Workshops that carve scenery, casting patterns and large foam figures need a six-axis milling robot arm with a rotary table. A gantry router cannot reach behind a figure, and hand carving takes days. They choose from a catalogue, bolt the cell to an existing concrete floor, and have no robot specialist. The air is full of foam and wood dust, at 5 to 40 °C.

Figures about 1 m tall stand on the rotary table. Panels lie on the customer's bench, 0.8 m high, on the arm's other side. The bench's near and far edges run 1.7 and 2.5 m from the arm's centre line. A separate control cabinet supplies the cell from 400 V three-phase.

The maker builds special machines. Its longest milling cut is 2.5 m, its lathe turns 1 m, and it cannot pay for hardened dies.

| Item | Target or limit |
|---|---|
| Volume | 100 cells a year |
| Load on the flange | 210 kg, centred 240 mm ahead of it and 240 mm off its axis |
| Tool flange | ISO 9409-1, 160 mm pitch circle, six M10 |
| Panels | 3.6 × 0.8 m, cutter upright |
| Rotary table | at least 1.2 m across, endless turning |
| Floor strip for the arm and all that carries or feeds it | 4.2 × 1.4 m |
| Aisle to bench and table | at least 0.9 m |
| Mass without cabinet | 3,000 kg |
| Base turning speed | at least 75°/s |
| Both wrist rolls, tool lead attached | at least ±300° |
| Repeatability | ±0.2 mm |
| Spindle | at least 6 kW and 20,000 rpm |
| Power failure | no arm joint may drop |
| Control fault | base, shoulder and elbow stop at their ends from full speed, loaded |
| Cost to make | €100,000 |

---

**What the work asks of the arm**

1. **The load cases.** 210 kg weighs 2.06 kN. Its centre lies √(470² + 240²) = 528 mm from the wrist centre if the flange stands 230 mm ahead of it. The wrist must therefore hold 1.09 kN m, and the last roll 2.06 × 0.24 = 0.49 kN m.

2. **Move the arm along the floor.** The spindle lies across the flange, so its axis runs 323 mm ahead of the wrist centre. A fixed arm at mid-panel must reach √(1.8² + 2.5²) = 3.08 m. The chosen arm gives 2.70 + 0.32 = 3.02 m, at full stretch. A longer arm would load the shoulder further. With 1.5 m of track travel, the far corner is only √(1.05² + 2.5²) = 2.71 m away.

**An arm that reaches the bench**

3. **Proportions.** The shoulder stands 350 mm out from the base axis and 750 mm above the foot. The link is 1,250 mm long and the forearm 1,100 mm, with a 55 mm drop. The wrist centre reaches 350 + 1,250 + 1,101 = 2,701 mm.

4. **Balance the shoulder.** At full reach the load alone makes 2.06 × 2.88 = 5.9 kN m. With the arm's own weight I estimate about 11 kN m, while one motor and reducer give 6.3. A reducer and motor nearly twice as strong would cost and weigh more. A gas-charged hydraulic cylinder with a 63 mm bore and 32 mm rod pulls 2,313 mm² × 17.7 MPa = 41 kN. On a lever of 172 mm that gives 7 kN m and leaves about 4.

5. **Wrist motors behind the elbow.** Three motors of 12.9 kg at the wrist would add 38.7 × 9.81 × 1.1 = 420 N m to the elbow. Behind it they relieve the elbow instead. Three nested shafts carry their motion forward, two through belts and one directly.

6. **Shafts made within a 1 m lathe.** Both hollow shafts are longer than 1 m. Each is two plain drawn tubes, laser welded between a short stub, sleeve and nose that carry every fit. The solid inner shaft is milled and ground from bar.

**Torque at each axis**

7. **Motors against loads.** The main reducers turn at 208 to 1; I take 85% efficiency.

| Axis | Needed | Available, rated |
|---|---|---|
| Track | 1.8 t at 2.4 m/s² = 4.3 kN | 4.4 kN |
| Base | acceleration only | 6.3 kN m, 17.5 peak |
| Shoulder | about 4 kN m after balancing | 6.3 kN m |
| Elbow | 3.4 from the load, about 1 from own weight | 4.3 kN m |
| First roll, bend | 1.09 from the load, about 0.03 from own weight | 1.1 kN m each |
| Last roll | 0.49 kN m | 0.56 kN m |
| Table | acceleration and cutting | 6.1 kN m |

The base, shoulder and table use the same type of reducer and motor, which means fewer spares and better buying. The table is far stronger than foam needs.

8. **Brakes in every servomotor.** The weakest case is the elbow: 40 N m × 208 = 8.3 kN m, against about 4.4.

**Metal where it counts**

9. **Castings from patterns.** At 100 a year, sand moulds suit the cost limit and dies do not. Base, column and link are ductile iron. The forearm and most of the wrist are aluminium A356, because their weight loads the elbow and shoulder. The wrist fork is ductile iron, because one cheek has only 16 mm of thickness.

10. **A bed of square tube.** Two 120 × 120 × 8 beams, 3,000 mm long, are welded to five cross beams. Rails of size 45 are 2,460 mm long, so both seats fit the 2.5 m milling cut. An estimated overturning moment of 49 kN m, over blocks 440 mm apart on two rails, gives 56 kN a block. Reaching out over a corner, and the weight, bring that to about 68 of its 78 kN.

**Leads that twist with the wrist**

11. **A spring retractor in the link.** Winding both rolls to their ends should draw about 865 mm of spindle cable. A hanging loop that long would catch the work. A sheave on a 460 mm slide pays out twice its stroke, 920 mm. The elbow's and wrist's leads run in a conduit. All the arm's leads reach the base through a drag chain of 125 mm radius, 7.8 diameters of the thickest lead.

12. **Dust.** Bellows cover the rails, and the spindle's own fan blows air into its nose seal.

**When control fails**

13. **A crushing stop at the base.** With an estimated 4,200 kg m², the arm carries ½ × 4,200 × 1.5² = 4.7 kJ. Rubber that fits round the base cannot take that. A steel tube 26 × 3 × 80 mm folds at an estimated 100 kN over 50 mm, taking 5 kJ. The price is a new tube and its welded seat after a hard hit, with the column lifted off. Shoulder and elbow have 50 × 30 mm polyurethane buffers.

**Making**

- Sand cast and milled: base, column, link, forearm, wrist housings, belt covers and table hub.
- Sawn, cut, welded, stress relieved, then milled: bed and table frame.
- Laser-cut, and bent or rolled where needed: guards, covers, brackets.
- Turned and ground: pins, shaft ends and pinions, whose teeth are hobbed and case-hardened.
- Bought: reducers, motors, bearings, belts, bevel gears, rails, rack, chain, retractor, cylinder, accumulators, 7.5 kW spindle.

**Assembly and service**

1. Level the bed; fit rails, rack, carriage, drive and chain.
2. Bolt down the base; fit crush tubes, slider and reducer, then the column and its motor.
3. Fit the retractor and two reducers to the link, hang it, then add forearm and counterbalance.
4. Fit belt housing and wrist root. Insert the hollow shafts one by one, with the first wrist reducer and fork sliding over their ends. Add the rear belts, the inner shaft and the wrist motors.
5. Shim the bevel gears; close the wrist; lay the harness.
6. Fit the spindle, set up the table and zero all axes.

A hand hole shows both rear belts. The table's motor draws out through a hatch. Five nipples grease the track.

**Check against the brief**

| Target | Verdict |
|---|---|
| 210 kg load | Held, but not yet shown for steady work: the worst pose asks 1.12 kN m of first roll and bend, rated 1.1, and about 4.4 of the elbow, rated 4.3. Those ratings are means over a reducer's work; to start and hold, each may carry 2.5 times as much. The motors hold the load too: 1,120 ÷ 159 = 7 of 11 N m at the bend, 4,400 ÷ 208 = 21 of 25 at the elbow. But lifting at the elbow takes 4,400 ÷ (208 × 0.85) = 24.9 of 25, on an estimated own weight, and work that stays in that pose shortens the reducers' life. The forearm's weight and the mean torques of the heaviest job must be worked out before release; if they exceed the ratings, the joint needs a stronger motor and reducer |
| Flange | Met: 160 mm circle, six M10 |
| Panels | Reach met: 2.71 m needed, 3.02 m available. But the base's range of ±180° ends toward the bench, so a full-length panel is cut in two parts, with a turn back between them. That stays open: the buyer must be asked whether a seam will do; if not, the base must be turned a quarter on its carriage, with its pins and leads moved |
| Rotary table | Met: 1,420 mm, endless |
| Floor strip | Met: about 3.7 × 1.26 m, since the chain's bend runs out past the bed |
| Aisles | Met: 0.99 m to the bench, 1.2 m to the table |
| Mass | Met by the mass budget: 2,657 kg |
| Base speed | Met: 3,000 rpm ÷ 208 = 86°/s |
| Wrist rolls | ±350° by the drives; cable travel to be tested |
| Repeatability | To be tested |
| Spindle | Met: 7.5 kW, 24,000 rpm |
| Power failure | Met: a brake on every arm axis |
| End stops | Missed at all three joints. The base's tubes, of which one of each batch is to be crushed as a test, take about 5 kJ. The arm brings 4.7, and a motor that still pushes adds up to 17.5 × 50 ÷ 219 = 4.0, so the fault must also cut the drive: limit switches near the ends of all three joints, wired past the control, must cut the motors' power and drop the brakes before a stop is touched. As the base's stops lie 374° apart, more than a full circle, its switches must tell one end from the other. Its range ends 7° before each stop, which leaves them 0.08 s at full speed; 2° would leave 0.02 s. The buffers of shoulder and elbow are not sized for full speed: crushing stops must replace them, sized for the moving arm and its falling load, and tested like the base's. Their lugs may have to grow, and both ranges must shrink to make room. The shoulder's counterbalance runs out of stroke 8° below level, while a 50 mm fold at the lug's 243 mm takes 12°; the reach to spare lets its range end above level |
| Cost | Not costed; sand castings, plain shaft tubes and the shared reducer serve it. All parts must be priced before release |
| Dust, 5 to 40 °C | Not shown: the spindle's fan draws in the dusty air, and no filter is in the model yet. One must be added, and the drives' heat at 40 °C and the counterbalance's pull at 5 °C calculated |
| Concrete floor | Not shown: each M20 anchor of the bed must hold 25 kN, so the buyer has to state the slab's thickness and strength |

The model that follows still has the polyurethane buffers at shoulder and elbow, the ranges that go with them, and no limit switches. No cell may be released until the new stops and the switches are in and tested.

design.py (build123d, millimetres) builds the pieces and their assembly, and ends with product, the parts list, where each made piece names the folder of its shop programs. Its other words: bodies: what moves as one, the first standing still; joins: how the copies of a body hold; joints: a tree, each at 0 in the pose drawn; stops: copies that meet at the end of a range; loops: pins that close a linkage; couples: gears, screws, belts and cables; followers: pushed along until they touch; springs: their two ends; cables: drawn only; order: each copy with the way it comes from, and how far; show: about six seconds of the product at work; stands: false if it is held, hung or bolted down; mounted: what a wall, door or bench holds; pushed: stays until it is moved on; slings: cloth or cord fast to two bodies; yearly: how many are made in a year; spec: the ratings, loads, sizes and flows of such a product; drives: what moves each axis; tools: tool points with their payload; tolerances: datums, sizes and fits that matter, by piece. Part 1 of 7:

FILE: design.py
"""Six-axis milling robot of the 210 kg class, on a floor track, with its spindle and rotary table."""
import math
from bisect import bisect
from functools import cache
from itertools import accumulate, pairwise
from typing import NamedTuple

from build123d import *


class Holes(NamedTuple):
    """Like holes, drilled into a face from outside."""
    at: Plane
    spots: list
    d: float
    depth: float
    kind: str = "through"  # or tapped, tapped through, reamed, reamed through, blind, countersunk, countersunk blind, spotface
    sink: tuple = None  # counterbore: diameter, depth
    pitch: float = None  # of a fine thread


class Seat(NamedTuple):
    """A round machined face or bore: from `stock` over the plane to `depth` under it, round a raw hole of `rough`."""
    at: Plane
    d: float
    depth: float
    rough: float = 0
    stock: float = 0
    lead: float = 0  # a bore that fits has a lead-in chamfer


class Motor(NamedTuple):
    flange: float
    corner: float
    spigot: float
    pcd: float
    screw: float
    shaft: float
    shaft_l: float
    body: float
    length: float
    power_socket: float
    socket_way: int = 1  # along Y


class Reducer(NamedTuple):
    od: float
    body: float
    pcd: float
    screws: int
    length: float
    flange: tuple
    carrier: float
    bolt: float
    bolts: list
    dowel: tuple  # diameter, length
    dowels: list
    module: float = 0


class Bevel(NamedTuple):
    module: float
    teeth: int
    width: float
    hub: float
    back: float  # from the apex


class Shaft(NamedTuple):
    stock: float
    bore: float
    journal: float
    start: float
    shoulders: tuple
    end: float
    keys: tuple


def polar(r, angle):
    return r * math.cos(math.radians(angle)), r * math.sin(math.radians(angle))


def ring(r, count, first=0):
    return [polar(r, first + 360 * k / count) for k in range(count)]


def fans(r, first=30):
    """Twelve screws in two fans; the dowel stands in a gap."""
    return [polar(r, half + first + (180 - 2 * first) * k / 5) for half in (0, 180) for k in range(6)]


def grid(dx, dy, x=0, y=0):
    return [(x + i * dx / 2, y + j * dy / 2) for i, j in ((-1, -1), (1, -1), (1, 1), (-1, 1))]


def facing(way, x=0, y=0, z=0):
    """The plane through a point that looks along "+X", "-Y" and so on."""
    normal = [(1 if way[0] == "+" else -1) * (axis == way[1]) for axis in "XYZ"]
    return Plane((x, y, z), x_dir=(0, 1, 0) if way[1] == "X" else (1, 0, 0), z_dir=normal)


def radial(r, angle, z):
    """The plane that touches a cylinder about Z from outside."""
    return Plane((*polar(r, angle), z), x_dir=(*polar(1, angle + 90), 0), z_dir=(*polar(1, angle), 0))


SHOULDER_X, SHOULDER_Z, LINK_L, ELBOW_DROP, FOREARM_L, WRIST_L = 350, 750, 1250, 55, 1100, 230
POSE = {"A1": 6, "A2": -47.5, "A3": 60.5, "A4": 38, "A5": 18, "A6": -42.5}
LIMITS = {"A1": (-180, 180), "A2": (-146, 0), "A3": (-119, 155), "A4": (-350, 350), "A5": (-125, 125), "A6": (-350, 350)}
TRAVEL = (-400, 1100)
# Each axis is zeroed where the pin of its gauge cartridge, pressed by a dial gauge, sinks deepest into a notch: A2 and A3 at these angles, all others at 0
ZERO = {"A2": -90, "A3": 90}
GAUGE_M, GAUGE_THREAD, GAUGE_GAP, GAUGE_BOSS, NOTCH_D, SHORT_REACH, LONG_REACH = 8, 10, 2, 22, 5, 23, 83
# Each cartridge sits on a spotface. A notch in a cast face lies on a spotfaced pad, so that the pin passes the raw skin at 4
GAUGE_SPOT, GAUGE_STOCK, NOTCH_PAD_D, NOTCH_PAD_H = 22, 2, 12, 2

# ---- Standards
PITCH = {3: 0.5, 4: 0.7, 5: 0.8, 6: 1, 8: 1.25, 10: 1.5, 12: 1.75, 16: 2, 20: 2.5, 24: 3}
CLEAR = {3: 3.4, 4: 4.5, 5: 5.5, 6: 6.6, 8: 9, 10: 11, 12: 13.5, 16: 17.5, 20: 22, 24: 25}
CAP_HEAD = {3: (5.5, 2.5), 4: (7, 3), 5: (8.5, 4), 6: (10, 5), 8: (13, 6), 10: (16, 8), 12: (18, 10), 16: (24, 14)}  # ISO 4762: head, key
# Shaft: DIN 6885 width, height, depth. The walls of the 30 and 45 tubes bear only a 5 x 5 key (120 MPa at the motor's 35 N m), so their hubs are slotted to order
KEYS = {15: (5, 5, 3), 20: (6, 6, 3.5), 24: (8, 7, 4), 30: (5, 5, 3), 32: (10, 8, 5), 45: (5, 5, 2.5)}
KEY_L, SHORT_KEY_L, FLANGE_KEY_L, LONG_KEY_L = 18, 16, 20, 40
FIT, STOCK, LEAD, SEAL_LEAD = 0.04, 3, 0.8, 2  # play of a spigot, machining stock, lead-ins for a spigot and for an O-ring
SLIDE = 0.02  # play of a gear, or of a bearing's ring, that slides onto its shaft (g6)
TIGHT, SNUG = 0.05, 0.012  # interference of a pin, cup or seal; of a bearing's ring or a key (k5, N7, P9)
BEARINGS = {"3802": (15, 24, 7), "6004": (20, 42, 12), "6009": (45, 75, 16), "6702": (15, 21, 4), "6706": (30, 37, 4), "6812": (60, 78, 10), "6906": (30, 47, 9)}
NEEDLES = {"HK3012": (30, 37, 12), "HK5012": (50, 58, 12)}
ARM_BUFFER, WRIST_BUFFER, TRACK_BUFFER = (50, 30, 10, 14), (20, 10, 6, 8), (100, 80, 12, 24)  # diameter, length, stud, its length
PLUG_M, PLUG_L, TAPER_M, TAPER_L, EARTH_M, EARTH_L, GRUB_M, GRUB_L = 10, 8, 16, 10, 8, 9, 5, 10
# ISO 10644 cap screws: thread, length, and their captive washer's diameter and thickness
WASHER_SCREWS = {"Elbow carrier screw": (16, 55, 28, 2.5), "Wrist root screw": (8, 35, 15, 1.6), "Belt motor screw": (6, 25, 18, 1.6), "Shaft end screw": (6, 16, 18, 1.6),
                 "Keeper screw": (16, 150, 28, 2.5), "Gearbox screw": (8, 30, 18, 1.6)}
CLIPS, SHAFT_CLIP = {24: (25.2, 1.2, 1.3), 42: (44.5, 1.75, 2), 47: (49.5, 1.75, 2)}, (28.6, 1.5, 1.6)  # DIN 472 by bore, and DIN 471 for 30: groove, thickness, slot
CLIP_LUGS, SPIRAL_RING_W = {42: 5.9, 47: 6.4}, 2.2  # the 24 ring is a spiral one without lugs, since the gear spacer turns inside it

# ---- Motors and reducers
MAIN_MOTOR = Motor(190, 244, 180, 215, 12, 32, 58, 156, 260, 40)  # IEC flange 215
ELBOW_MOTOR = MAIN_MOTOR._replace(length=205, socket_way=-1)  # the same frame with a short stack
WRIST_MOTOR = Motor(126, 152, 110, 130, 8, 24, 50, 106, 220, 23)  # IEC flange 130
MOTOR_FLANGE_T, MOTOR_WALL, SOCKET_M, SOCKET_GAP, SOCKET_L, PLUG_BODY_L = 14, 32, 23, 6.5, 12, 55
# Each output holds 1.4 to 1.5 times its peak torque by the friction of its dry face.
# It is centred by its pilot and clocked by one diamond pin, whose flats leave its distance from the axis free
LARGE = Reducer(395, 353, 374, 18, 130, (70, 105), 295, 16, [polar(122, 90 * k + a) for k in range(4) for a in (-18, 0, 18)], (12, 30), [polar(130, 135)], 2)
SMALL = Reducer(300, 260, 280, 16, 110, (50, 85), 210, 16, ring(75, 12, 15), (12, 30), [(92, 0)], 1.5)
ROLL = Reducer(204, 178, 192, 12, 64, (-28, -14), 154, 10, fans(50, 35), (10, 20), [(50, 0)])
BEND = ROLL._replace(flange=(-59, -45), bolts=fans(54), dowels=[(54, 0)])
TWIST = Reducer(170, 144, 158, 12, 64, (-28, -14), 122, 8, fans(41), (10, 20), [(41, 0)])
CARRIER_PLUG, PLUG_WAY = [polar(129, 33)], 20  # a large carrier's oil plug, reached through the wall: it fills and vents A1 from above, and empties the table
CASE_START, CASE_PLAY, PILOT_DEPTH, GEAR_ROOM, WRIST_PILOT, DIAMOND_LAND = 10, 0.15, 6, 50, 4, 2
CORD_D, CORD_GROOVE, CORD_DEEP, CORD_AT = 4, 5.2, 3.2, 8  # the O-ring on a main reducer's pilot is squeezed 18%
RING_PINS, PINION_Z, CRANK_Z, BACKLASH = 52, 17, 68, 0.12
HUB_D, HUB_FROM, HUB_TO, HUB_BORE_TO, HUB_SCREW_AT = 50, 6, 80, 66, 18  # along the motor's shaft
PINION_TEETH = (160, 182)
WRIST_RATIO = {"A4": 179, "A5": 159, "A6": 97}

# ---- Track
BED_X, RAIL_Y, BEAM, BEAM_WALL, BEAM_Z = (-1030, 1970), 400, 120, 8, 30
BED_L, BED_MID, BEAM_TOP = BED_X[1] - BED_X[0], sum(BED_X) / 2, BEAM_Z + BEAM
CROSS_X, CROSS_L = (-940, -570, 350, 1270, 1880), 2 * RAIL_Y - BEAM
RAIL_W, RAIL_H, RAIL_L, RAIL_PITCH, BLOCK_H, BLOCK_L, BLOCK_W, BLOCK_X = 45, 38, 2460, 105, 60, 140, 120, (-280, 160)
# The rails are short enough for both seats to be routed in one set-up
RAIL_X, RAIL_SPOTS = 440, [(RAIL_PITCH * (k - 11.5), 0) for k in range(24)]
BAR_W, BAR_H = 80, 55
# Only the rail beside the rack and its blocks lie against shoulders. The other rail is clocked parallel to it within 0.02, and its blocks are tightened last
RAIL_SEAT, BLOCK_SEAT, RAIL_FLOAT = 5, 3, 1
BAR_TOP = BEAM_TOP + BAR_H
RAIL_Z = BAR_TOP - RAIL_SEAT
END_T, END_TOP = 9.53, 285
FOOT_X, FOOT_T, FOOT_W, FOOT_DEEP, FOOT_UNDER = (-730, 70, 870, 1670), 25, 130, 80, 48
GUSSET, GUSSET_T, GUSSET_X = [(0, 0), (76, 0), (76, 10, 4), (10, 55, 4), (0, 55)], 7.94, 54
MOUNT_W, MOUNT_Y, MOUNT_SOLE, MOUNT_STUD = 75, (-40, 44), 12, 105  # a wedge mount; the M20 floor anchor that runs through it holds 25 kN of the arm's 49 kN m
RACK_M, RACK_Z, RACK_W, RACK_TEETH, RACK_X, RACK_Y = 3, 24, 29, 180, 820, 305
RACK_L = RACK_TEETH * math.pi * RACK_M
RACK_SPOTS, RACK_PINS, RACK_PIN = [(200 * (k - 4), 15) for k in range(9)], [(-700, 15), (700, 15)], (8, 40)
LEDGE_W, LEDGE_H, LEDGE_L = 50, 19, 1700
LEDGE_Y = RAIL_Y - BAR_W / 2 - LEDGE_W / 2
STOP_T, STOP_W, STOP_H, STOP_BUFFER_Z = 90, 80, 90, 55
CARRIAGE_X, CARRIAGE_W, CARRIAGE_T = (-400, 600), 940, 31
FOOT_Z = RAIL_Z + BLOCK_H - BLOCK_SEAT + CARRIAGE_T
TRACK_DRIVE = (520, RACK_Y - RACK_M * RACK_Z / 2)
GEARBOX_H, GEARBOX_RATIO, GEARBOX_SHAFT, TRACK_PINION_L, TRACK_PINION_W = 90, 16, (-95, -30), 60, 30
GEARBOX_SPOTS, LEDGE_TOP = grid(110, 110), FOOT_Z + GEARBOX_SHAFT[0]
# The gearbox's pilot slides toward the rack in a slot. A jack screw sets the backlash at the rack's tightest place, and takes the teeth's parting force
GEARBOX_FLANGE, MESH_SHIFT, JACK_BLOCK, JACK_SPOTS, JACK_SCREW, JACK_Z, JACK_GAP = 134, 1, (60, 20, 20), [(-19, 0), (19, 0)], (8, 25), 8, 4
JACK_AT = (TRACK_DRIVE[0], TRACK_DRIVE[1] - (GEARBOX_FLANGE + JACK_BLOCK[1]) / 2 - JACK_GAP)
# Nipples on the carriage feed each block through the port on top of its end cap, and the rack through the hollow axle of a felt pinion
BLOCK_PORT, GREASE_WAY = 60, 4
GREASE_NIPPLE_D = 6  # thread, major diameter
GREASE_NIPPLE_DEEP = 5.5  # length of the thread
GREASE_NIPPLE_AF = 7  # hexagon, across flats
GREASE_NIPPLE_BODY = 3  # height of the hexagon
GREASE_NIPPLE_ANGLE = 0  # the head's lean from the thread's axis
GREASE_NIPPLE_Z = 3  # height at which the head's axis leaves the thread's
GREASE_NIPPLE_OUT = 0  # along the head's axis to its foot
GREASE_NIPPLE_HEAD = 6.5  # diameter of the head's bead, which the coupler grips
FELT_Z, FELT_W, FELT_BORE, FELT_STUD = 20, 25, 12, (10, 12)
FELT_AT, FELT_UNDER = (TRACK_DRIVE[0] - 10 * math.pi * RACK_M, RACK_Y - RACK_M * FELT_Z / 2), LEDGE_TOP + (RACK_W - FELT_W) / 2 - FOOT_Z + CARRIAGE_T
CUP_D, CUP_BORE, CUP_H, CUP_FLOOR, CUP_RIM_D, CUP_RIM_T, CUP_SPOTS, CUP_GAP = 96, 84, 78, 5, 130, 8, ring(57, 3, 30), 3
CHAIN_Y, CHAIN_W, CHAIN_H, CHAIN_R, CHAIN_PITCH, CHAIN_END_X, CHAIN_LINKS, CHAIN_UPPER = 630, 150, 50, 125, 76, -560, 27, 11.6  # the last: links in the upper run
CHAIN_WALL, CHAIN_PIN, CHAIN_PLATE_T, CHAIN_END_T, CHAIN_END_Z = 10, 16, 9.53, 7, 26
CHAIN_Z, CHAIN_FOLD = (CHAIN_H / 2 + 0.5, FOOT_Z + CHAIN_PLATE_T + CHAIN_END_Z), 2 * math.degrees(math.asin(CHAIN_PITCH / 2 / CHAIN_R))
CHAIN_PLATE = [(-392, 385, 8), (-350, 385, 8), (-350, 710, 20), (-550, 710, 8), (-550, 550, 8), (-392, 480, 20)]
CHAIN_PLATE_SPOTS, CHAIN_SPOTS, CHAIN_ANCHOR_W = [(-372, 402), (-372, 442)], [(CHAIN_PITCH / 2, y) for y in (-50, 50)], 56
BELLOWS_W, BELLOWS_TOP, PLEAT_DEEP, PLEAT_T, PLEATS = 924, 280, 18, 1.5, (50, 40)  # at full travel the pleats are 92% open

# ---- Base
BASE_D, BASE_T, BASE_TOP, BASE_FLOOR = 840, 30, 385, 20
PAD_W, PAD_IN, PAD_OUT, PAD_H = 280, 325, 400, 80
BASE_BOLTS = [(i * a, j * b) for a, b in ((362, 95), (95, 362)) for i in (-1, 1) for j in (-1, 1)]
BASE_PINS, BASE_PIN_IN, BOLT_SINK = [(-362, 0), (362, 0)], 18, 15
DRUM_R, DRUM_T, DRUM_Z, DRUM_SCREW_Z, RIB_W, RIB_T, RIB_TOP = 311, 1.9, (32, 400), 100, 36, 10, 118
DRUM_SEAM_SCREW, DRUM_WINDOW = 1.7, (170, 150, 170)  # degrees from a seam; width, height, middle
STRAP_SPAN, STRAP_DEEP, STRAP_H, STRAP_Z = 8, 8, 12.7, 392
PANEL_AT, PANEL_R, PANEL_W, PANEL_H, PANEL_DEEP, PANEL_FOOT, PANEL_T, PANEL_BEND = 135, 375, 200, 230, 60, 30, 2.66, 3
PANEL_SOCKETS, PANEL_M = [(-42, 90), (42, 90), (0, 170)], 50
# A1's trailing stop: a lug under the column pushes a slider along a greased trough in the base, and onto a buffer just beyond each end of the range
TROUGH_AT, TROUGH_R, TROUGH_W, TROUGH_DEEP, TROUGH_WALL, TROUGH_SPAN = 210, 219, 38, 36, 15, 180
TROUGH_RAMP = [(-6, 192), (101, 231, 60), (258, 168)]
SLIDER_SPAN, SLIDER_H, SLIDER_PLAY, A1_LUG_R, A1_LUG_SPAN, OVERRUN = 20, 63, 0.6, 225, 12, 7
SLIDER_SWING = LIMITS["A1"][1] + OVERRUN - 180 + (SLIDER_SPAN + A1_LUG_SPAN) / 2
# Each buffer is a crush tube, seamless and normalised, which folds up along the trough and so stops the loaded arm from full speed, but only if the drive is cut.
# It is MAG welded into a round seat, which bears on the trough's end. Tube and seat are changed after a hit
CRUSH_D, CRUSH_WALL, CRUSH_L, CRUSH_PLAY = 26, 3, 80, 0.2
CRUSH_SEAT_D, CRUSH_SEAT_H, CRUSH_SEAT_FLOOR, CRUSH_SEAT_SINK = 37, 35, 10, (15, 11)
CRUSH_CHORD = CRUSH_SEAT_FLOOR + CRUSH_L
CRUSH_LEAN = math.degrees(math.asin(CRUSH_CHORD / 2 / TROUGH_R))
TROUGH_END = SLIDER_SWING + SLIDER_SPAN / 2 + CRUSH_LEAN + math.degrees(math.atan2(CRUSH_CHORD / 2, polar(TROUGH_R, CRUSH_LEAN)[0] - CRUSH_D / 2))
A1_GAUGE_R = 250
# The leads cross A1 in a corrugated hose, which lies on the base's floor and rises in a free bight to two clamps under the column
HOSE_R, HOSE_CLAMP_AT, HOSE_BIGHT, HOSE_BIGHT_AT, HOSE_FLOOR = (272, 282), (190, 284, 190), 150, 295, 40
HOSE_CLAMP, CABLE_CLAMP, CABLE_GUIDE = (50, 30, 8), (14, 16, 6), (22, 22, 6)  # bore, its height over the seat, stud
HOSE_LOW = HOSE_FLOOR + HOSE_CLAMP[0] / 2
HOSE_HIGH = HOSE_LOW + 2 * HOSE_BIGHT

# ---- Column
PLATE_D, PLATE_Z, LEDGE_OUT, LEDGE_UNDER = 700, (405, 440), 385, 422
A1_FACE = BASE_TOP + LARGE.flange[1]
A1_TURN = 135
LINK_FACE, BARREL_R, BARREL_END, SEAM = -52, 225, 222, 4
A2_FACE = LINK_FACE + LARGE.flange[1]
TAIL, TAIL_R, TAIL_FACE = (-365, 660), 55, -215
A2_POST_TOP = 522
COWL_PLAN = [(230, 200), (-87, 215, 215), (-410, -120), (-410, -172), (110, -172), (110, -150), (-380, -150), (-380, -118), (-79, 195, 195), (230, 180)]
COWL_SIDE = [(150, 436), (230, 600), (230, 900), (60, 770, 350), (-365, 710), (-390, 660), (-380, 612), (-285, 436)]
PEDESTAL = {436: [(160, 10, 15), (325, 10, 15), (240, 232, 30), (90, 205, 15)], 612: [(205, 10, 15), (515, 10, 15), (500, 200, 30), (205, 192, 15)]}
PEDESTAL_POCKET = {456: [(226, 30, 8), (318, 30, 8), (240, 250, 8), (135, 250, 8)], 570: [(216, 30, 8), (440, 30, 8), (405, 250, 8), (195, 250, 8)]}
SLOT_AT, SLOT_R, SLOT_W, COVER_T = 152, 290, 76, 3.04
BOX_AT, BOX_R, BOX_L, BOX_W, BOX_H, BOX_WALL, BOX_FLOOR = 112, 290, 180, 110, 50, 6, 8
BOARD_L, BOARD_W, BOARD_T, BOARD_SPOTS, BOARD_POST = 130, 84, 1.6, grid(120, 74), 8
BOX_SPOTS, LID_SPOTS, LID_T = [(-75, 0), (75, 0)], grid(BOX_L - 16, BOX_W - 16), 4.76
# The screened M12 sockets in the lid, and the board's plugs for their flat pigtails: A1 to A6, then data
LID_SOCKETS, LID_SOCKET_M, LID_SOCKET_H, LID_SOCKET_BACK, LID_PLUG_L = [(-54, -32), (-36, 2), (-18, -32), (0, 2), (18, -32), (36, 2), (54, -32)], 16, 12, 8, 45
BOARD_PLUGS = [(-46, -30), (-24, -30), *sorted(grid(20, 8, 8, -30)), (40, -30)]
SPLITTER_L, SPLITTER_W, SPLITTER_H, SPLITTER_SPOTS = 96, 80, 56, [(0, -52), (0, 52)]
CONDUIT_D, HOLDER_H, HOLDER_EYE, HOLDER_SPOTS = 42.5, 36, 68, [(0, -36), (0, 36)]  # corrugated conduit NW 36; the spindle's cable has an eye of its own

# ---- Link: x along it, y0 to y1 across, z0 to z1 deep, fullness, parting
LINK_ROWS = [(-165, -400, -85, -165, 165, 3, 0), (40, -410, -90, -166, 166, 3, 0), (200, -424, -128, -164, 164, 3, 0), (350, -437, -153, -160, 160, 3, 0),
             (650, -460, -190, -150, 150, 3, 0), (970, -484, -230, -142, 142, 3, 0), (1090, -488, -241, -143, 143, 3, 0), (1230, -484, -242, -152, 152, 3, 0),
             (1404, -484, -242, -154, 154, 3, 0)]
LINK_ENDS, LINK_WALL = dict(start=(165, "y"), end=(154, "y")), 14
LOWER_SCOOP = [(-200, -160), (90, -205, 500), (335, -340, 160), (365, -520), (-200, -520)]
UPPER_SCOOP = [(1440, -318), (1250, -360, 500), (1045, -428, 100), (985, -530), (1440, -530)]
# A web under each scoop closes the section, and runs on into the tube
LINK_WEBS = [[(15, -172, 7), (13, -187, 7), (130, -209, 300), (290, -264, 300), (420, -275, 6), (421, -261, 6), (292, -249, 315), (133, -194, 315)],
             [(1190, -344, 7), (1193, -360, 7), (1060, -388, 300), (940, -378, 6), (941, -364, 6), (1060, -374, 300)]]
ROOT_BACK, ELBOW_FACE, ELBOW_R, ELBOW_BACK = -122, -235, 164, -305
PIN_AT, PIN_BOSS_D, PIN_ROOT_D, PIN_IN, PIN_CORE = polar(200, 80), 100, 60, 60, (50, 58)
ROOT_LUG, ROOT_BUFFER = [(-25, -150), (-25, -272, 4), (20, -272, 20), (80, -150)], (-25, -162, -243)
ELBOW_LUG, ELBOW_LUG_Y = [(1078, -82, 8), (1112, -138, 8), (1075, -150, 14), (1020, -112, 14), (1020, -82, 8)], -182
A2_GAUGE_AT, A3_GAUGE_TURN, A3_GAUGE_Y = polar(212, -65), 35, -203
# The spindle cable's retractor lies inside the link, on bosses of both webs. The cable loops round a sheave on a sprung slide, which pays out twice its stroke
RETRACTOR_AT, RETRACTOR_LEAN, RETRACTOR_STROKE, RETRACTOR_SPRING = (333, -273, 15), 10, 460, (22, 1.6, 660)  # the last: diameter, wire, fitted length
RETRACTOR_SLIDE, RETRACTOR_W, RETRACTOR_ROD, RETRACTOR_RODS, RETRACTOR_END_T, RETRACTOR_LUG_T = (-90, 30), 68, 16, [(-20, 16), (20, 16)], 18, 8
RETRACTOR_SPOTS, RETRACTOR_SLOT, RETRACTOR_BOSS, RETRACTOR_HEAD = grid(850, 40, 305), 3, (20, 18), RETRACTOR_SLIDE[1] + RETRACTOR_SPRING[2]
SHEAVE_R, SHEAVE_RIM, SHEAVE_W, SHEAVE_Z, SHEAVE_AXLE, RETRACTOR_INLET = 70, 13, 20, 41, 12, (56, 14)

# ---- Counterbalance
# Charged to 115 bar with the rod in; with the link level, 177 bar pull 41 kN on a lever of 172, and take 7 of the 10.6 kN m off A2
# A fast stroke pushes 0.65 l into 1.86 l of warm gas and reaches 260 of the rated 350 bar
BALANCE_Y, EYE_D, EYE_W, BORE_D, ROD_D, CYLINDER_D, CYLINDER_L, ROD_L = -245, 84, 36, 63, 32, 80, 444, 450
HEAD_L, BOTTLE_D, BOTTLE_L, BOTTLE_OUT, BOTTLE_X, BOTTLE_M = 50, 108, 200, 97, 364, 22
MANIFOLD = Plane(Rot(-12, 0, 0) * Plane.YZ.location)  # it leans, so that the lower accumulator clears the dome
PIN_COLLAR = TAIL_FACE - BALANCE_Y - EYE_W / 2
# The keeper's screw runs through each pin into the casting, and clamps the collar to its boss with 115 kN, so that it stays shut under the 60 kN pull.
# That pull bends root and journal with under 90 MPa, at rounded shoulders
PIN_D, PIN_COLLAR_D, PIN_FILLET, PIN_CHAMFER, PIN_M, KEEPER_D = 50, 90, 1.5, 2, 16, 66

# ---- Arm housing and belt drive
# The A3 motor is sunk into the arm's waist, close beside the wrist's shafts; on the link's side the neck flares into the barrel
ARM_ROWS = [(-250, -92, 92, -147, 37, 2, -55), (-195, -100, 78, -152, 57, 2.2, -55), (-130, -112, 44, -158, 82, 2.5, -55), (-20, -125, 34, -160, 100, 2.6, -55),
            (70, -196, 36, -161, 116, 2.4, -55), (120, -186, 44, -163, 95, 2.3, -55), (155, -146, 76, -168, 76, 2.1, -55), (192, -120, 116, -175, 65, 2, -55)]
ARM_ROOM = [(-251, -80, 80, -135, 25, 2, -55), (-195, -88, 65, -140, 45, 2.2, -55), (-130, -100, 31, -146, 69, 2.5, -55), (-20, -106, 22, -148, 86, 2.6, -55),
            (70, -114, 23, -149, 92, 2.5, -55), (120, -117, 30, -150, 76, 2.3, -55), (155, -114, 56, -152, 58, 2.1, -55), (180, -102, 78, -153, 45, 2, -55)]
ARM_REAR, ARM_FRONT, A3_MOTOR_FACE, A3_MOTOR_TURN, A3_WALL, SHAFT_WAY = -260, 200, 40, 45, 25, 60
A3_FACE = ELBOW_FACE + SMALL.flange[1]
EXTENSION_L = A3_MOTOR_FACE - A3_FACE - (LARGE.length - SMALL.length) - MOTOR_WALL
ARM_LUGS, ARM_LUG_R, ARM_LUG_T, ARM_LUG_Y, ARM_RIB_T = ((36, -1), (68, 1)), 194, 32, -205, 30
NECK_D, NECK_PILOT, NECK_SPOTS, NECK_T = 246, 170, ring(115, 16, 11.25), 16
REAR_D, REAR_PILOT, REAR_SPOTS = 200, 140, ring(82, 8, 22.5)
ARM_HOLDER_TURN, ARM_HOLDER_R, ARM_HOLDER_Y = 28, 202, -135
ARM_SPLITTER = (-205, -10, 74)
BELT_PITCH, BELT_W, PULLEY_Z, PULLEY_W = 5, 25, 48, 29  # HTD 5M
PULLEY_R = PULLEY_Z * BELT_PITCH / (2 * math.pi)
BELTS = {"A4": (145, 15, -38), "A5": (235, 100, -74)}  # centre distance, direction, plane
BELT_MOTOR_M, BELT_SHIFT = 6, 1.5  # the A4 and A5 motors slide so far each way on their screws, to take the belts on slack and to tension them
HAND_HOLE_AT, HAND_HOLE_D, HAND_COVER_D, HAND_COVER_SPOTS = (66, 143), 90, 114, ring(51, 3, 230)  # both belts are seen, guided and gauged through it
A6_MOTOR_TURN, SPACER_L = 240, 64
RETAINER_D, RETAINER_BORE, RETAINER_SPOTS = 110, 68, ring(48, 3, 60)
TUB = [((0, 0), 104), (polar(*BELTS["A4"][:2]), 78), ((-2, 272), 30), ((-120, 272), 30), ((-116, 205), 45)]  # flat over the A5 motor
TUB_DEEP, TUB_WALL, TUB_FLOOR, MOTOR_PLATE_T = 92, 13, 14, 15.88
MOTOR_FACE = -TUB_DEEP - MOTOR_PLATE_T

# ---- Wrist
ROOT_L, ROOT_WALL, COLLAR_R, FORK_COLLAR_R, FORK_R, SWING_R = 583, 9, ROLL.od / 2 + 8, 114, 120, 116  # a long driver passes the root's collar to the neck's screws
ROOT_SHAPE = [(100, NECK_T + STOCK, 4), (98, 90, 400), (102, 470, 200), (COLLAR_R, 530, 60), (COLLAR_R, ROOT_L + STOCK)]
FORK_ROOT, APEX, BEVEL_ROOM_D, BEVEL_FLOOR, BEVEL_FRONT = -315, -225, 124, -286, -178
# The fork's screws bear on spotfaces. The A5 bevel's nose runs in a bored hole, and its hub 5 off a cast recess
FORK_SPOT, FORK_SPOTS, BEVEL_HOLE, BEVEL_CORE, BEVEL_RECESS, BEVEL_NOSE_L = 30, fans(45, 39), 41, 35, (76, -292), 9.5
A4_FACE, A5_FACE, A6_FACE = FORK_ROOT + WRIST_PILOT, 44, 202
CHEEK_FACE, THICK_IN, THIN_IN = 112, 52, -96
THICK_CHEEK, THIN_CHEEK = [((APEX, 0), 70), ((0, 0), BEND.od / 2 + 14)], [((APEX, 0), 70), ((0, 0), 80)]
CAP_H, CAP_RIM, CAP_WALL, CAP_NICHE, CAP_SPOT = 46, 8, 5, 14, 12
# Fork, swing housing and covers make one rounded body. Rows across it: how far out, the radius round the bevel gears, and the radius round A5
FORK_ROWS = [(-CHEEK_FACE - STOCK, 68, 78), (THIN_IN, 83, 92), (-55, 108, 108), (0, FORK_R, 116), (THICK_IN, 109, 118), (85, 91, 118), (CHEEK_FACE + STOCK, 68, 116)]
SWING_BARREL, SWING_ROOM = [(84, -95), (110, -50, 90), (SWING_R, 0, 300)], [(35, -95), (35, -76), (70, -74, 12), (90, -44, 40), (98, 0, 10), (44, 3), (44, 10, 8), (29, 28, 5)]
WIDE_CAP = [(-STOCK, 71, 117), (14, 66, 109), (28, 60, 90), (40, 53, 63), (CAP_H, 44, 45)], [(-STOCK, 52, 99), (12, 51, 96), (24, 50, 84), (36, 48, 59), (CAP_H - CAP_WALL, 43, 44)]
NARROW_CAP = [(-STOCK, 71, 81), (14, 66, 75), (28, 60, 66), (40, 53, 55), (CAP_H, 44, 45)], [(-STOCK, 52, 62), (12, 51, 60), (24, 50, 56), (36, 48, 50), (CAP_H - CAP_WALL, 43, 43)]
HOOD_T, HOOD_H, HOOD_RIDGE, HOOD_GAP = 6, 54, 8, 2  # the bevel lid's hood closes the fork up to the swing housing, whose nose its slopes clear at both ends of A5
LID_D, GASKET_T, BEVEL_LID_SPOTS = 152, 1.5, [polar(69, a) for a in (55, 125, 235, 305)]
NOSE_R, NOSE_FROM, NOSE_TO, SWING_SIDE = TWIST.od / 2 + 10, THICK_CHEEK[1][1] + 5, 196, -92
A4_GAUGE_R, A4_GAUGE_TURN, A5_GAUGE_R, A6_GAUGE_R, A6_GAUGE_LEAN = COLLAR_R - 3, -22, SWING_R - 12, 95, 22
WRIST_BUFFER_AT, WRIST_BUFFER_GAP = 182, 1  # along the swing housing's nose, and from it, at the ends of A5
LARGE_BEVEL, SMALL_BEVEL = Bevel(3, 26, 10, 58, 52), Bevel(2.5, 18, 9, 34, 36)
# The bevel gears slide onto their keys; the shim or spacer behind each is chosen to set its mesh, and takes its thrust
SHIM_T, GEAR_SPACER_L, GEAR_RECESS, GEAR_SCREW_IN, GEAR_SCREW_L = 0.5, 5, (44, 46), 6, 8
SHAFT_BEARINGS, SHAFT_END, PULLEY_Y, FRONT_BEARING_IN = (68, 94), 150, 135, 5
ROLLER_AT, ROLLER_D, ROLLER_BORE, ROLLER_THROW, ROLLER_TOP, ROLLER_SINK = (100, 21.5), 30, 20, 2, 37, 6  # tensions a cheek's belt
ROLLER_SCREW = (ROLLER_AT[0] - ROLLER_THROW, ROLLER_AT[1])
TRUNNION_IN, TRUNNION_D, TRUNNION_FLANGE, TRUNNION_T, TRUNNION_SPOTS = 64, 66, 94, 6, ring(39.5, 6, 30)
FLANGE_BEARING, FLANGE_BOSS, FLANGE_SHAFT = 56, 76, (16, 170)
FLANGE_CLIP_AT = FLANGE_BEARING + BEARINGS["6004"][2]
FLANGE_D, FLANGE_BORE, FLANGE_SPOTS, FLANGE_PIN = 200, 100, ring(80, 6), [polar(80, 30)]  # ISO 9409-1-160-6-M10
WRIST_AT = FOREARM_L - ARM_REAR
APEX_AT, FRONT_BEARING_AT = WRIST_AT + APEX, WRIST_AT + A4_FACE + FRONT_BEARING_IN
NOSE_BEARING_AT = APEX_AT - SMALL_BEVEL.back - GEAR_SPACER_L - BEARINGS["3802"][2]
# At mid span each inner shaft carries a sealed ball bearing, which slides into the ground sleeve of the next. Tied so, they whirl at 5000 rpm, against the motors' 3000
STEADY, STEADY_AT, STEADY_W, STEADY_CONE = {"A5": "6706", "A6": "6702"}, 488, 4, 2  # each is pressed up to a shoulder
# A hollow shaft is two plain drawn tubes between a rear stub, a sleeve and a nose, which bear all its fits. They are laser welded in a fixture that holds the ground seats in line,
# 25 or more from any seat, and the shaft is straightened to 0.05
TUBES, SOCKET_DEEP, SOCKET_PLAY, SLEEVE_L, SLEEVE_SEAT = {"A4": (48, 4, 455), "A5": (26, 2, 500)}, 12, 0.2, 64, 14  # a tube's diameter, wall and length
# The three shafts, from the arm's rear face. The inner two are located at their gears, and float at the rear as the arm warms
SHAFTS = {"A4": Shaft(53, 37, 45, -58, (BEARINGS["6009"][2] - TUB_FLOOR, WRIST_AT + A4_FACE - 70), WRIST_AT + A4_FACE - 24, (-35, WRIST_AT + A4_FACE - 42)),
          "A5": Shaft(32, 21, 30, -92, (STEADY_AT, FRONT_BEARING_AT), APEX_AT - 37.5, (-69, APEX_AT - 59)),
          "A6": Shaft(17, 0, 15, -120, (STEADY_AT, NOSE_BEARING_AT), APEX_AT - 16.5, (-108, APEX_AT - 27))}
SHAFT_TURN = {"A4": 0, "A5": POSE["A4"] + 180 / LARGE_BEVEL.teeth, "A6": POSE["A4"] + 180 / SMALL_BEVEL.teeth}
COUPLING_D, COUPLING_L = 44, 72

# ---- Spindle
ADAPTER_T, CRADLE_L, CRADLE_W, CRADLE_T, CRADLE_X = 20, 220, 176, 20, -20
CRADLE_SPOTS, SPINDLE_SPOTS = grid(28, 152), grid(180, 76, CRADLE_X)
SPINDLE_W, SPINDLE_REAR, SPINDLE_BODY, SPINDLE_NOSE, SPINDLE_NOSE_D = 106, -215, (-125, 90), 210, 80
# Two side plates and a strap across them box the spindle in; its terminal box looks through the lower one
SIDE_T, SIDE_IN, SIDE_L, SIDE_H, SIDE_SCREWS = 12.7, SPINDLE_W / 2 + 0.3, 210, SPINDLE_W + 0.5, (-85, 0, 85)
TIE_X, TIE_W, TIE_T, TERMINAL_X, TERMINAL_W, SIDE_CLAMP_X = -54, 16, 6.35, (36, 74), 40, -112
# A tube leads air from the fan's cowl to the nose's labyrinth, and keeps the dust out of it
AIR_TUBE, AIR_H, AIR_M, AIR_THREAD, AIR_OUT, AIR_SPOTS, AIR_CLIP_AT = 8, 15, 12, 8, 24, [(-170, -8), (56, 34)], (-102, 34)
AIR_CLIP = (AIR_TUBE, AIR_H, 6)
CUTTER_D, CUTTER_SHANK, CUTTER_FLUTE, CUTTER_TIP = 12, 16, 80, 385

# ---- Table
TABLE_AT, TABLE_R, TABLE_SHELL_T, TABLE_SHELL_H, TABLE_FOOT, TABLE_FOOT_T, TABLE_TURN = (765, -2480), 425, 2.66, 455, 920, 15.88, 40
POST_D, POST_L, DECK_T, SHELL_SCREW_Z = 60, 254, 38.1, (30, 125, 220)  # posts and deck
POST_R = TABLE_R - TABLE_SHELL_T - POST_D / 2
TABLE_HUB_D, TABLE_HUB_H, TABLE_HUB_WEB, TABLE_RIM_D, TABLE_RIM_W, TABLE_RIM_T = 440, 68, 12, 700, 40, 20
PLATTER_SPOTS = ring((TABLE_RIM_D - TABLE_RIM_W) / 2, 16, 15)
PLATTER_PINS, POST_PIN, TABLE_PIN, TABLE_PIN_IN = ring(202, 2, 50), [(-19, 0)], (10, 30), 12
HATCH_AT, HATCH_SPAN, HATCH_Z, HATCH_LAP, HATCH_T, TABLE_NOTCH_AT = 45, 46, (32, 246), 20, 1.9, 27
# The table's motor lies on an angle gearbox and draws straight out through the hatch; pinion, seal and oil stay in
ANGLE_BOX, ANGLE_DROP, ANGLE_OUT, ANGLE_FLANGE_T = 124, 115, 120, 22
ANGLE_INPUT = Plane((0, ANGLE_OUT, -ANGLE_DROP), x_dir=(-1, 0, 0), z_dir=(0, -1, 0))
ANGLE_OUTPUT_STEPS, ANGLE_INPUT_STEPS = [(0, -ANGLE_DROP - 45), (40, -40), (70, -20), (40, 4)], [(0, 5), (50, 30), (70, 50), (50, ANGLE_OUT - 21)]
PLATTER_D, PLATTER_T = 1420, 19.05
BLANK_W, BLANK_H, BLANK_TURN = 310, 260, 12
# A block takes each corner of the plinth in its vee, and two coach screws through it hold the foam down
CLAMP_X, CLAMP_W, CLAMP_H, CLAMP_RELIEF = (-25, 45), 70, 40, 14
CLAMP_SPOTS, SPIKE_SPOTS, SPIKE_D, SPIKE_L = [(25, 0)], [(-17, 26), (17, 26)], 8, 140
# The figure: height, front to back, side to side
STATUE_ROWS = [(BLANK_H - 5, -78, 90, -85, 85), (320, -82, 90, -85, 85), (390, -108, 85, -88, 88), (470, -125, 75, -90, 90), (550, -88, 70, -92, 92), (600, -85, 68, -94, 94),
               (660, -61, 67, -86, 86), (740, -40, 65, -68, 68), (825, -56, 70, -84, 84), (885, -52, 82, -98, 98), (920, -48, 62, -72, 72), (950, -46, 18, -34, 34), (985, -55, 0, -26, 26)]
HEAD_ROWS = [(922, -86, -62, -12, 12), (950, -102, -20, -36, 36), (990, -112, 12, -50, 50), (1025, -98, 12, -48, 48), (1046, -78, -5, -34, 34), (1054, -52, -25, -12, 12)]
STATUE_BALLS = [(14, 0, 995, 22), (-48, -36, 828, 28), (-48, 36, 828, 28), (-18, -84, 872, 36), (10, 84, 878, 36)]  # hair, breast and shoulders, with their radii
STATUE_ARM, STATUE_FOLDS = ((-18, -86, 868), (-68, -96, 756), 28), [(-48, 68, 560), (-22, 78, 610), (4, 81, 640), (30, 78, 650), (54, 64, 650)]
STATUE_RIBS = [(62, 92, 560), (90, 114, 490), (112, 134, 600)]  # what the roughing passes have left standing behind the back: from, to, down to

# ---- Where each link and unit stands
FOOT = Pos(0, 0, FOOT_Z)
COLUMN = FOOT * Rot(0, 0, POSE["A1"] - 90)
LINK = COLUMN * Pos(SHOULDER_X, 0, SHOULDER_Z) * Rot(0, POSE["A2"], 0)
ARM = LINK * Pos(LINK_L, 0, 0) * Rot(0, POSE["A3"], 0)
REAR = ARM * facing("+X", ARM_REAR, 0, -ELBOW_DROP).location
ROOT = REAR * Pos(0, 0, ARM_FRONT - ARM_REAR)
FORK = ARM * Pos(FOREARM_L, 0, -ELBOW_DROP) * Rot(POSE["A4"], 0, 0)
SWING = FORK * Rot(0, POSE["A5"], 0)
FLANGE = SWING * facing("+X", WRIST_L).location * Rot(0, 0, POSE["A6"])
CRADLE = FLANGE * Pos(0, 0, ADAPTER_T)
SPINDLE = CRADLE * facing("+X", z=CRADLE_T + SPINDLE_W / 2).location
TABLE = Pos(*TABLE_AT, TABLE_FOOT_T) * Rot(0, 0, TABLE_TURN)
DECK_TURN = HATCH_AT - 90
DECK = TABLE * Pos(0, 0, POST_L + MOTOR_WALL) * Rot(0, 0, DECK_TURN)
TABLE_HUB = DECK * Pos(0, 0, LARGE.flange[1]) * Rot(0, 0, BLANK_TURN - TABLE_TURN - DECK_TURN)
PLATTER = TABLE_HUB * Pos(0, 0, TABLE_HUB_H + PLATTER_T)


# ======== Features that many pieces share
CUT, UP, DOWN = Mode.SUBTRACT, (Align.CENTER, Align.CENTER, Align.MIN), (Align.CENTER, Align.CENTER, Align.MAX)


def outline(corners, at=Plane.XY):
    """A sketch through corners (x, y) or (x, y, radius)."""
    with BuildSketch(at) as sketch:
        with BuildLine():
            Polyline(*[c[:2] for c in corners], close=True)
        make_face()
        for x, y, radius in (c for c in corners if len(c) > 2):
            fillet(sketch.vertices().sort_by_distance((x, y, 0))[0], radius)
    return sketch.sketch


def tangents(circles, grow=0):
    """The straight runs of a band round circles listed anticlockwise: from, to, and the outward direction. A circle on the band's back has a negative radius."""
    runs = []
    for (a, ra), (b, rb) in zip(circles, circles[1:] + circles[:1]):
        out = math.degrees(math.atan2(b[1] - a[1], b[0] - a[0]) - math.acos((ra - rb) / math.dist(a, b)))
        runs.append((Vector(a) + Vector(polar(ra + grow, out)), Vector(b) + Vector(polar(rb + grow, out)), out))
    return runs


def band(circles, at=Plane.XY, grow=0):
    """A sketch of all that a band round the circles takes in."""
    runs = tangents(circles, grow)
    with BuildSketch(at) as sketch:
        with BuildLine():
            for (centre, r), before, (start, end, out) in zip(circles, runs[-1:] + runs, runs):
                ThreePointArc(before[1], Vector(centre) + Vector(polar(r + grow, before[2] + (out - before[2]) % math.copysign(360, r) / 2)), start)
                Line(start, end)
        make_face()
    return sketch.sketch


def turned(profile, at=Plane.XY, mode=Mode.ADD):
    """Revolves corners (radius, height) about the plane's normal."""
    revolve(outline(profile, Plane(at.origin, x_dir=at.x_dir, z_dir=-at.y_dir)), Axis(at.origin, at.z_dir), mode=mode)


def slab(corners, at, z0, z1, mode=Mode.ADD):
    extrude(outline(corners, at.offset(z0)), z1 - z0, dir=at.z_dir, mode=mode)


def across(corners, y0, y1, mode=Mode.ADD):
    """Extrudes corners (x, z) from y0 to y1."""
    slab(corners, Plane.XZ, -y1, -y0, mode)


def disc(d, z0, z1, at=Plane.XY, spots=((0, 0),), mode=Mode.ADD):
    with Locations(*[at.location * Pos(x, y, z0) for x, y in spots]):
        Cylinder(d / 2, z1 - z0, align=UP, mode=mode)


def block(x0, x1, y0, y1, z0, z1, at=Location(), mode=Mode.ADD):
    with Locations(at * Pos(x0, y0, z0)):
        Box(x1 - x0, y1 - y0, z1 - z0, align=Align.MIN, mode=mode)


def sector(corners, middle, span, mode=Mode.ADD):
    """Revolves corners (radius, height) about Z, through so many degrees round a direction."""
    revolve(outline(corners, Plane.XZ.rotated((0, 0, middle - span / 2))), Axis.Z, span, mode=mode)


def oblong(length, width, radius, x=0, y=0):
    return [(*p, radius) for p in grid(length, width, x, y)]


def moved(spots, place):
    return [tuple((place * Pos(x, y)).position)[:2] for x, y in spots]


def sleeve(bore, d, z0, z1, edge=0.5):
    """The profile of a ring whose outer edges are chamfered."""
    return [(bore / 2, z0), (d / 2 - edge, z0), (d / 2, z0 + edge), (d / 2, z1 - edge), (d / 2 - edge, z1), (bore / 2, z1)]


def stepped(start, steps, edge=0.5):
    """The outside of a shaft from `start` through steps (diameter, up to), each outer edge chamfered."""
    sizes, corners = [0, *(d for d, _ in steps), 0], []
    for k, (d, end) in enumerate(steps):
        corners += [(d / 2 - edge, start), (d / 2, start + edge)] if d > sizes[k] + 2 * edge else [(d / 2, start)]
        corners += [(d / 2, end - edge), (d / 2 - edge, end)] if d > sizes[k + 2] + 2 * edge else [(d / 2, end)]
        start = end
    return corners


def solid(outside):
    return [(0, outside[0][1]), *outside, (0, outside[-1][1])]

def tap_drill(m):
    return round(m - PITCH[m] + 0.01, 1)


def machine(*features):
    """Cuts seats and holes."""
    for f in features:
        r = f.d / 2
        if isinstance(f, Seat):
            mouth = [(r, -f.lead), (r + f.lead, 0)] if f.lead else [(r, f.stock)]
            turned(solid([(r, -f.depth), *mouth]), f.at, CUT)
            continue
        profile = [(r, -f.depth), (r, 0)]
        if f.kind == "tapped":
            profile = [(tap_drill(f.d) / 2, -f.depth - 2 * PITCH[f.d]), (tap_drill(f.d) / 2, -f.depth), *profile]
        if "countersunk" in f.kind:
            profile[-1:] = [(r, r - f.sink[0] / 2), (f.sink[0] / 2, 0)]
        elif f.sink:
            profile[-1:] = [(r, -f.sink[1]), (f.sink[0] / 2, -f.sink[1]), (f.sink[0] / 2, 0)]
        hole = revolve(outline(solid(profile), Plane.XZ), Axis.Z, mode=Mode.PRIVATE)
        with Locations(*[f.at.location * Pos(x, y) for x, y in f.spots]):
            add(hole, mode=CUT)


def spotface(at, d=GAUGE_SPOT, spots=((0, 0),), stock=GAUGE_STOCK):
    """Takes the stock off a cast face, down to the plane."""
    return Holes(at.offset(stock), list(spots), d, stock, "spotface")


def gauge_holes(at, through):
    """The way for a gauge cartridge's pin, and its thread."""
    return [Holes(at, [(0, 0)], tap_drill(GAUGE_M), through), Holes(at, [(0, 0)], GAUGE_M, GAUGE_THREAD + 2, "tapped")]


def notch_pad(at):
    """As cast, with flanks of 45 degrees."""
    turned(solid([(NOTCH_PAD_D / 2 - z, z) for z in (-NOTCH_PAD_H - 0.5, GAUGE_STOCK)]), at)


def notch(at):
    return Holes(at, [(0, 0)], 2, 3, "countersunk blind", (NOTCH_D, 0))


def stud_hole(at, buffer):
    return Holes(at, [(0, 0)], buffer[2], buffer[3] + 3, "tapped")


def dowel_holes(size, at):
    d, length = size.dowel
    return Holes(at, size.dowels, d, length / 2 + 1, "reamed")


def key_seat(d, z, length):
    """A closed keyway on the +X side of a shaft along Z."""
    width, height, depth = KEYS[d]
    with BuildSketch(facing("+X", d / 2 - depth, 0, z)) as slot:
        SlotOverall(length, width - SNUG, rotation=90)
    return slot.sketch


def keyway_top(d):
    return d / 2 + KEYS[d][1] - KEYS[d][2] + 0.3


def keyway(d, z0, z1, turn=0):
    block(0, keyway_top(d), -KEYS[d][0] / 2, KEYS[d][0] / 2, z0, z1, Rot(0, 0, turn), CUT)


def half_tooth(module, teeth, r, play):
    """Half the angle of a 20 degree involute tooth at a radius."""
    pitch_r, involute = module * teeth / 2, lambda a: math.tan(a) - a
    lean = math.acos(min(pitch_r * math.cos(math.radians(20)) / r, 1))
    return math.degrees((math.pi * module / 2 - play) / (2 * pitch_r) + involute(math.radians(20)) - involute(lean))


def spur(module, teeth, z):
    """The sketch of a spur gear, with a tooth on +X."""
    root, tip = module * (teeth / 2 - 1.25), module * (teeth / 2 + 1)
    low = max(module * teeth / 2 * math.cos(math.radians(20)), root)
    with BuildSketch(Plane.XY.offset(z)) as sketch:
        with BuildLine():
            edges = []
            for k in range(teeth):
                on = lambda r, side, k=k: polar(r, 360 * k / teeth + side * half_tooth(module, teeth, r, BACKLASH))
                for side in (-1, 1):
                    edges.append(Edge.make_three_point_arc(on(low, side), on((low + tip) / 2, side), on(tip, side)))
                    edges += [Edge.make_line(on(root, side), on(low, side))] if low > root else []
                edges += [Edge.make_line(on(tip, -1), on(tip, 1)), Edge.make_line(on(root, 1), on(root, -1, k + 1))]
            add(edges)
        make_face()
    return sketch.sketch


def section(x, y0, y1, z0, z1, n, mid, slope):
    """The outline across X at x. n: 2 an ellipse, 3 full. Both halves lean in from mid by slope, the draft."""
    y, half, edges = (y0 + y1) / 2, (y1 - y0) / 2, []
    for high in (z1 - mid, z0 - mid):
        lean = min(slope * abs(high), 0.6 * half)
        turns = [k * math.pi / 400 for k in range(401)]
        rise = [abs(math.sin(t)) ** (2 / n) if 0 < k < 400 else 0 for k, t in enumerate(turns)]
        fine = [Vector(x, y + (half - lean * r) * math.copysign(abs(math.cos(t)) ** (2 / n), math.cos(t)), mid + high * r) for t, r in zip(turns, rise)]
        run = [0, *accumulate((b - a).length for a, b in zip(fine, fine[1:]))]
        spots = [(bisect(run, s := run[-1] * k / 12) - 1, s) for k in range(1, 12)]
        points = [fine[0], *(fine[i] + (fine[i + 1] - fine[i]) * ((s - run[i]) / (run[i + 1] - run[i])) for i, s in spots), fine[-1]]
        ways = [Vector(0, -lean, way * high).normalized() * (run[-1] / 12) for way in (1, -1)]
        edges.append(Edge.make_spline(points, ways, parameters=list(range(13)), scale=False))
    return Wire(edges)


def barrel_end(row, depth):
    """Rows that close an end as a barrel about Y."""
    x, y0, y1, z0, z1, n, mid = row
    return [(x + depth * (1 - math.sqrt(1 - f * f)), y0, y1, mid + (z0 - mid) * f, mid + (z1 - mid) * f, n, mid)
            for f in (0.12, 0.2, 0.3, 0.4, 0.5, 0.6, 0.7, 0.8, 0.87, 0.93, 0.97, 0.99, 1)]


def even(rows):
    """Rows at even steps, on curves that pass through the given ones and never overshoot them."""
    steps = [math.hypot(b[0] - a[0], max(abs(v - u) for u, v in zip(a[1:5], b[1:5]))) for a, b in zip(rows, rows[1:])]
    rates = [[(v - u) / h for u, v in zip(a, b)] for a, b, h in zip(rows, rows[1:], steps)]
    slopes = [rates[0], *([2 * p * q / (p + q) if p * q > 0 else 0 for p, q in zip(a, b)] for a, b in zip(rates, rates[1:])), rates[-1]]
    out, count = [], min(max(round(sum(steps) / 30), 16), 40)
    for i in range(count):
        s, k = i * sum(steps) / (count - 1), 0
        while k < len(steps) - 1 and s > steps[k]:
            s, k = s - steps[k], k + 1
        t, h = s / steps[k], steps[k]
        out.append([(1 + 2 * t) * (1 - t) ** 2 * a + t * (1 - t) ** 2 * h * p + t * t * (3 - 2 * t) * b + t * t * (t - 1) * h * q
                    for a, b, p, q in zip(rows[k], rows[k + 1], slopes[k], slopes[k + 1])])
    return out


def body(rows, wall=0, start=None, end=None, at=Plane.XY):
    """A smooth solid along X through rows; with a wall, the room inside it, which runs past an open end."""
    rows = [r if len(r) > 5 else (*r, 2.3, 0) for r in rows]
    near = [(rows[max(k - 1, 0)], rows[min(k + 1, len(rows) - 1)]) for k in range(len(rows))]
    rows = [(r[0], *(r[i] + wall * math.hypot(1, (b[i] - a[i]) / (b[0] - a[0])) * (1 if i % 2 else -1) for i in range(1, 5)), *r[5:]) for r, (a, b) in zip(rows, near)]
    for way, how in ((1, start), (-1, end)):
        first, rest = (rows[0], rows[1:]) if way > 0 else (rows[-1], rows[-2::-1])
        first = (first[0] + way * (wall if how else -bool(wall)), *first[1:])
        rows = ((barrel_end(first, way * (how[0] - wall)) if how else [first]) + rest)[::way]
    return Solid.make_loft([at * section(*r, math.tan(math.radians(1.5))) for r in even(rows)])


# ======== The castings
def case_seat(size, at, face_d):
    """What a main reducer's case needs: a face, a pilot bore and a ring of threads."""
    return [Seat(at, face_d, 0, size.body - 16, STOCK + 1), Seat(at, size.body, size.length - size.flange[1] + 2, size.body - 12, lead=SEAL_LEAD),
            Holes(at, ring(size.pcd / 2, size.screws), 12, 23, "tapped")]


def gear_room(size):
    r = size.body / 2 - STOCK
    return [(0, -GEAR_ROOM), (r - 2, -GEAR_ROOM, 4), (r, STOCK + 1), (0, STOCK + 1)]


def motor_spots(motor):
    return ring(motor.pcd / 2, 4, 45)


def carrier_seat(at):
    """A wall with a large reducer's carrier on this side and its motor on the other."""
    return [Seat(at.offset(PILOT_DEPTH), LARGE.carrier, PILOT_DEPTH, MAIN_MOTOR.spigot - 10, lead=LEAD),
            Seat(at, MAIN_MOTOR.spigot, MOTOR_WALL + STOCK + 1, MAIN_MOTOR.spigot - 10, lead=LEAD),
            Holes(at, LARGE.bolts, CLEAR[16], MOTOR_WALL + STOCK), Holes(at, motor_spots(MAIN_MOTOR), 12, MOTOR_WALL + STOCK, "tapped through"),
            dowel_holes(LARGE, at), Holes(at, CARRIER_PLUG, PLUG_WAY, MOTOR_WALL + STOCK)]


def pin_seat(at, face_d):
    """What a counterbalance pin needs: a face, a bore, and a thread in the bore's floor."""
    return [Seat(at, face_d, 0, stock=STOCK + 1), Seat(at, PIN_ROOT_D, PIN_IN + 2, lead=PIN_CHAMFER), Holes(at.offset(-PIN_IN - 2), [(0, 0)], PIN_M, 37, "tapped")]


TROUGH_OUT, TROUGH_FLOOR = TROUGH_R + TROUGH_W / 2 + TROUGH_WALL, BASE_TOP - TROUGH_DEEP
TROUGH_ARC = Edge.make_circle(TROUGH_R, start_angle=TROUGH_AT - TROUGH_END, end_angle=TROUGH_AT + TROUGH_END)


@cache
def base_casting():
    floor = BASE_TOP - GEAR_ROOM - BASE_FLOOR
    with BuildPart() as base:
        # foot ring and pedestal
        turned([(0, floor), (178, floor, 12), (222, 50, 40), (250, 4), (332, 4, 3), (335, -STOCK), (BASE_D / 2, -STOCK), (BASE_D / 2 - 1, BASE_T - 10), (BASE_D / 2 - 8, BASE_T),
                (DRUM_R - 4, BASE_T), (DRUM_R - 5, HOSE_FLOOR), (244.5, HOSE_FLOOR, 20), (205, floor - 10, 60), (202, BASE_TOP + STOCK), (0, BASE_TOP + STOCK)])
        # the trough's ledge runs out in a ramp at each end, past which the hose slides
        with BuildPart():
            sector([(190, TROUGH_FLOOR - 50), (TROUGH_OUT, TROUGH_FLOOR - 14, 10), (TROUGH_OUT, BASE_TOP + STOCK), (190, BASE_TOP + STOCK)], TROUGH_AT, TROUGH_SPAN)
            slab([(0, 0), *((x, -y, *r) for x, y, *r in TROUGH_RAMP), *TROUGH_RAMP[::-1]], Plane.XY.rotated((0, 0, TROUGH_AT)), 0, BASE_TOP + STOCK, Mode.INTERSECT)
        turned(gear_room(LARGE), Plane.XY.offset(BASE_TOP), CUT)
        for turn in range(0, 360, 90):
            at = Plane.XY.rotated((0, 0, turn))
            loft([outline([(PAD_IN - g, -PAD_W / 2 - g, 10), (PAD_OUT - 14 + g, -PAD_W / 2 - g, 10), (PAD_OUT + 8 + g, 0, 600), (PAD_OUT - 14 + g, PAD_W / 2 + g, 10),
                           (PAD_IN - g, PAD_W / 2 + g, 10)], at.offset(z)) for z, g in ((BASE_T - 2, 2), (PAD_H, 0))])
            loft([outline(oblong(RIB_T + 2 + 2 * g, RIB_W + 2 * g, 4, DRUM_R + 1 - RIB_T / 2), at.offset(z)) for z, g in ((BASE_T - 2, 2), (RIB_TOP, 0))])
            loft([outline(grid(26, RIB_W - 4 + 2 * g, DRUM_R + 7), at.offset(z)) for z, g in ((BASE_T - 2, 1.5), (PAD_H - 6, 0))])
    return base.part


BASE_SOLE = [Seat(facing("-Z"), BASE_D + 10, 0, 656, STOCK + 1), Holes(facing("-Z"), BASE_PINS, 20, 23, "reamed")]
BASE_DRAIN = Holes(radial(204, 310, BASE_TOP - GEAR_ROOM + 8.5), [(0, 0)], TAPER_M, 36, "tapped through", pitch=1.5)  # level with the gear room's floor
BASE_SEAT = case_seat(LARGE, Plane.XY.offset(BASE_TOP), 2 * TROUGH_OUT + 6)
BASE_BUFFERS = Holes(Plane.XY.offset(TROUGH_FLOOR), [polar(TROUGH_R, TROUGH_AT + side * TROUGH_END) for side in (-1, 1)], 8, 14, "tapped")
BASE_NOTCH = notch(facing("+Z", *polar(A1_GAUGE_R, TROUGH_AT), BASE_TOP))
BASE_CLAMP = Holes(Plane.XY.rotated((0, 0, HOSE_CLAMP_AT[0])).offset(HOSE_FLOOR), [(HOSE_R[0], 0)], HOSE_CLAMP[2], 12, "tapped")
BASE_BOLT_HOLES = Holes(Plane.XY.offset(PAD_H), BASE_BOLTS, CLEAR[24], PAD_H)
BASE_SPOTFACES = [Seat(facing("+Z", x, y, PAD_H), 58, BOLT_SINK, stock=1) for x, y in BASE_BOLTS]
PANEL = Rot(0, 0, PANEL_AT) * Pos(PANEL_R, 0, BASE_T)
PANEL_SPOTS, BASE_EARTH = [(18, -82), (18, 82)], [(0, 125)]
BASE_WEEP_HOLES = Holes(Plane.XY.offset(HOSE_FLOOR), ring(275, 4, 70), 8, HOSE_FLOOR, "tapped through")  # inside the drum
BASE_SMALL_HOLES = Holes(Plane.XY.offset(BASE_T), moved(PANEL_SPOTS + BASE_EARTH, PANEL), 8, BASE_T + STOCK, "tapped through")
DRUM_SCREWS = (DRUM_SEAM_SCREW, 90, 180 - DRUM_SEAM_SCREW)
BASE_DRUM_HOLES = [Holes(radial(DRUM_R, half + turn, DRUM_SCREW_Z), [(0, 0)], 6, RIB_T + 2, "tapped through") for half in (0, 180) for turn in DRUM_SCREWS]


def make_base():
    with BuildPart() as base:
        add(base_casting())
        turned([(DRUM_R, PAD_H + 2), (DRUM_R + 12, PAD_H + 2), (DRUM_R + 12, RIB_TOP + 1), (DRUM_R, RIB_TOP + 1)], mode=CUT)
        with BuildSketch(BASE_BUFFERS.at):
            SlotArc(TROUGH_ARC, TROUGH_W)
        extrude(amount=TROUGH_DEEP + STOCK, mode=CUT)
        machine(*BASE_SOLE, *BASE_SEAT, BASE_BOLT_HOLES, *BASE_SPOTFACES, BASE_WEEP_HOLES, BASE_SMALL_HOLES, *BASE_DRUM_HOLES, BASE_DRAIN, BASE_BUFFERS, BASE_NOTCH, BASE_CLAMP)
    return base.part


def make_stop_slider():
    with BuildPart() as slider:
        sector(grid(TROUGH_W - SLIDER_PLAY, SLIDER_H, TROUGH_R, SLIDER_H / 2), 0, SLIDER_SPAN)
        fillet(slider.edges().filter_by(Axis.Z), 2)
    return slider.part


def make_a1_buffer():
    with BuildPart() as tube:
        disc(CRUSH_D, 0, CRUSH_L)
        disc(CRUSH_D - 2 * CRUSH_WALL, 0, CRUSH_L, mode=CUT)
    return tube.part
